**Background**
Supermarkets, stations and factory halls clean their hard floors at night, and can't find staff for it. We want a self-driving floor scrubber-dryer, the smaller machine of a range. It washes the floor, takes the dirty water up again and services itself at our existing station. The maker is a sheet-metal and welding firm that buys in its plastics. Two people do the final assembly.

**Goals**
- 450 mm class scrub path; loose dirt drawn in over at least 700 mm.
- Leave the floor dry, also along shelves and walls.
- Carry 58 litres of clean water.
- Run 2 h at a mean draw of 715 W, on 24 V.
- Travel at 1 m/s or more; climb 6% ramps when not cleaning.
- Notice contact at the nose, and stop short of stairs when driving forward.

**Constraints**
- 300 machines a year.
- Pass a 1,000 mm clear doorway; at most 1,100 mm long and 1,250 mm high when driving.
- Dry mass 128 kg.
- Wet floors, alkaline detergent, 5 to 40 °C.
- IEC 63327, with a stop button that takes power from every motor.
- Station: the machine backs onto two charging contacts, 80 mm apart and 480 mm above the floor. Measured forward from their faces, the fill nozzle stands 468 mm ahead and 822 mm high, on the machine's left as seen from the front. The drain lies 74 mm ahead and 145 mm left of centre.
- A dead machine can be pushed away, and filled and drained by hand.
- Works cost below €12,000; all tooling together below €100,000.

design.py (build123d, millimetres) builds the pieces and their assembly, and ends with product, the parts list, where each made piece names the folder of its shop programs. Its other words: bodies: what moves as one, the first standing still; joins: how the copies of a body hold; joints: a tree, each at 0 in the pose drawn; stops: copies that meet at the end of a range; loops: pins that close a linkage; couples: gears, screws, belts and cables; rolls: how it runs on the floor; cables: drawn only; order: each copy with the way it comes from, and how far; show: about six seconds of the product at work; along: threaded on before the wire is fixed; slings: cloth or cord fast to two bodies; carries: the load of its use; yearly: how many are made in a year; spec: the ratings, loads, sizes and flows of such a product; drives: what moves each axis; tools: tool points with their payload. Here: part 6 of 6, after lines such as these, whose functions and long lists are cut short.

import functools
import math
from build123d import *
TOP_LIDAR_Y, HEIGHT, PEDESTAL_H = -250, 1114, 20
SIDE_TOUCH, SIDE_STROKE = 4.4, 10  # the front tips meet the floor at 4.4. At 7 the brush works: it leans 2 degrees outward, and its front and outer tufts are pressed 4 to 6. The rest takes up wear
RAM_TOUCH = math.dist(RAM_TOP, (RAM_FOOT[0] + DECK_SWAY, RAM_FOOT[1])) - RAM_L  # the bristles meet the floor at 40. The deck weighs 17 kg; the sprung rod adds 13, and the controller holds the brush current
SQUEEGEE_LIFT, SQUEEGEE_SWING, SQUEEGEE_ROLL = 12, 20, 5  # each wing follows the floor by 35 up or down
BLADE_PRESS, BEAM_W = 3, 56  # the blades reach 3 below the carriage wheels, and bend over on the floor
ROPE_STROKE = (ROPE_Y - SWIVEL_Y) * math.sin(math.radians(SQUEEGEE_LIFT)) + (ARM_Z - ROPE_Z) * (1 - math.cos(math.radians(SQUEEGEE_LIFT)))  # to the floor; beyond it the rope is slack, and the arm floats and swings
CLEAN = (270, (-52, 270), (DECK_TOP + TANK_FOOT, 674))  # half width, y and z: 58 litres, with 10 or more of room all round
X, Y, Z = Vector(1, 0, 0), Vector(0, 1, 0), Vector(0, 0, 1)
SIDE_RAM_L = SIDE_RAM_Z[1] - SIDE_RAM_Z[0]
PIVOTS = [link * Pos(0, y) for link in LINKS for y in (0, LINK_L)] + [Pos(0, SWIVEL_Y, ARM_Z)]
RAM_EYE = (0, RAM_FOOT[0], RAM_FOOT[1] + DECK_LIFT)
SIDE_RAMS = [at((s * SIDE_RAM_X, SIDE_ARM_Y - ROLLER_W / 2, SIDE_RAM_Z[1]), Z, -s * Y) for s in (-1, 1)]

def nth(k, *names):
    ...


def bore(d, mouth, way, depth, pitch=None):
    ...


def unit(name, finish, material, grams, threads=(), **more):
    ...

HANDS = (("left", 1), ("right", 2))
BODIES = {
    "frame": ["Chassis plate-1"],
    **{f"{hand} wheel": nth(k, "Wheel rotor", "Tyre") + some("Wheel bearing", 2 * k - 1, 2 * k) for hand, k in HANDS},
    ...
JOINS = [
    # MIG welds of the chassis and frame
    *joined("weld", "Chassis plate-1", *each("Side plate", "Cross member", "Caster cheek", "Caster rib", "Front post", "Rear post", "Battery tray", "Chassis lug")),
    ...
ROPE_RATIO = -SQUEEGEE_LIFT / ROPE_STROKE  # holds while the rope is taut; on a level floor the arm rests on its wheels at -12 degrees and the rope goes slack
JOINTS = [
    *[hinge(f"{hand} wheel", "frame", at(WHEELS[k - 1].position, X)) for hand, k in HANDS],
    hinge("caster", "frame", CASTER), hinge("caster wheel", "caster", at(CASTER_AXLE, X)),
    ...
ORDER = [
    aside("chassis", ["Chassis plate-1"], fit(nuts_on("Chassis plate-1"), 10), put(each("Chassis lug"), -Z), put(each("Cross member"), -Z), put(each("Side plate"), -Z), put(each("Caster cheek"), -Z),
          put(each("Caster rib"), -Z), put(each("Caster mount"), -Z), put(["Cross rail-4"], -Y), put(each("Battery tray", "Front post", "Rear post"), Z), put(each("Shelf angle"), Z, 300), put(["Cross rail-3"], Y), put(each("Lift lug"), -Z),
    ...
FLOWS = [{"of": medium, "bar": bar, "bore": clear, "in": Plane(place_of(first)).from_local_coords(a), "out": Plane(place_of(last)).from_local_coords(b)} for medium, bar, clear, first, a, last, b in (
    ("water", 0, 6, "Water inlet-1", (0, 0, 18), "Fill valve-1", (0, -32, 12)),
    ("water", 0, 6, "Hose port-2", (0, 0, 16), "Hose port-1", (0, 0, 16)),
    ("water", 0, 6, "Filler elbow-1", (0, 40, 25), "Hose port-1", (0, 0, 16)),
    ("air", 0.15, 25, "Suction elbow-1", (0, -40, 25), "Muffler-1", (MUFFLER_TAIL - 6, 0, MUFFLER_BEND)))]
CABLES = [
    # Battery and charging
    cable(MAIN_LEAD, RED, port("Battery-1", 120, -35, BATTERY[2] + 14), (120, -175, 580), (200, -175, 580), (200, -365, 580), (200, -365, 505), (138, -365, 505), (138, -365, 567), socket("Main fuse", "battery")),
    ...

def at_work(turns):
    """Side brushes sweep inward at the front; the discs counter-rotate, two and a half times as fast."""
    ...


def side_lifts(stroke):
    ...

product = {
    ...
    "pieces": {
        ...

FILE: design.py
        "Speaker strip": {"folder": "speaker_strip", "material": "aluminium 5052-H32", "finish": "#8f9295 paint"},
        "Service panel": {"folder": "service_panel", "material": "aluminium 5052-H32", "finish": "#8f9295 paint"},
        "Speaker": unit("speaker 56 mm 8 ohm 3 W with adhesive ring", "black plastic", "steel", 45),
        "Recorder": unit("video recorder camera, USB 5 V 1 W", "black plastic", "ABS", 20),
        "Panel nut": unit("bonding nut M4 on a perforated base", "stainless steel", "stainless steel 304", 3, [bore(4, (0, 0, 0), Z, 6)]),
        "Shell screw": {"bought": "ISO10642 M4x10", "finish": "stainless steel"},
        "Panel screw": {"bought": "ISO7380 M4x12", "finish": "blackened steel"},
    },
    "bodies": BODIES,
    "joins": JOINS,
    "joints": JOINTS,
    "stops": [*[{"joint": "squeegee swing", "at": s * SQUEEGEE_SWING, "between": ["Beam plate-1", f"Side plate-{k}"]} for s, k in ((1, 1), (-1, 2))],
              *[{"joint": "squeegee roll", "at": s * SQUEEGEE_ROLL, "between": ["Mount plate-1", f"Arm plate-{k}"]} for s, k in ((1, 1), (-1, 2))]],
    "slings": [["Lid strap-1", "frame", "lid"]],
    "loops": [{"between": ["lower link", "deck"], "at": PIVOTS[1].position, "axis": X}, {"between": ["deck rod", "deck"], "at": RAM_EYE, "axis": X},
              *[{"between": [f"{hand} side rod", f"{hand} side arm"], "at": SIDE_RAMS[k - 1].position - Z * SIDE_RAM_L, "axis": Y} for hand, k in HANDS]],
    "couples": [{"follows": "squeegee arm", "drive": "squeegee lift", "ratio": ROPE_RATIO, "cable": True}],
    "rolls": {"along": [0, -1, 0], "wheels": [["left wheel", "Tyre-1"], ["right wheel", "Tyre-2"], ["caster wheel", "Caster wheel-1"]]},
    "drives": [
        *[{"joint": f"{hand} wheel", "by": nth(k, "Wheel stator", "Wheel rotor"), "rated": 12, "peak": 25, "speed": 573, "brake": True} for hand, k in HANDS],  # the traction drive's limit, 1.0 m/s; the motors could reach 690
        *[{"joint": f"{hand} side brush", "by": nth(k, "Side motor", "Side shaft"), "rated": 2.5, "peak": 5, "speed": 720} for hand, k in HANDS],
        *[{"joint": f"{hand} disc", "by": nth(k, "Disc motor", "Disc shaft"), "rated": 5.7, "peak": 12, "speed": 1800} for hand, k in HANDS],
        # The actuators have no brake, but a screw that locks itself
        *[{"joint": joint, "by": nth(k, "Actuator case", "Actuator rod"), "rated": 500, "peak": 750, "speed": 10, "brake": True} for joint, k in (("deck lift", 1), ("squeegee lift", 2))],
        *[{"joint": f"{hand} side lift", "by": nth(k, "Side actuator case", "Side actuator rod"), "rated": 150, "peak": 220, "speed": 8, "brake": True} for hand, k in HANDS],
    ],
    "tools": [{"on": "Clean tank-1", "at": [0, sum(CLEAN[1]) / 2, sum(CLEAN[2]) / 2], "payload_kg": 58}],
    "cables": CABLES,
    "order": ORDER,
    "show": [
        {"light": True, "seconds": 0.3},
        {"move": {"deck lift": RAM_TOUCH, "squeegee lift": ROPE_STROKE - BLADE_PRESS - 1, **side_lifts(SIDE_TOUCH), **at_work(1)}, "seconds": 1.2, "steady": True},
        {"move": {"roll": 500, "squeegee swing": 12, **at_work(3)}, "seconds": 1.5, "steady": True},
        {"move": {"roll": 1000, "squeegee swing": -12, **at_work(5)}, "seconds": 1.5, "steady": True},
        {"move": {"deck lift": 0, "squeegee lift": 0, "squeegee swing": 0, **side_lifts(0), **at_work(6)}, "seconds": 1},
        {"move": {"lid": 70}, "seconds": 1},
    ],
    "carries": [{"on": ["Clean tank-1"], "newtons": 570}, {"on": ["Recovery tank-1"], "newtons": 450}],
    "spec": {"grams": 128000, "size": [None, None, HEIGHT], "volts": 24, "watts": 715, "run_hours": 2, "flows": FLOWS},
}
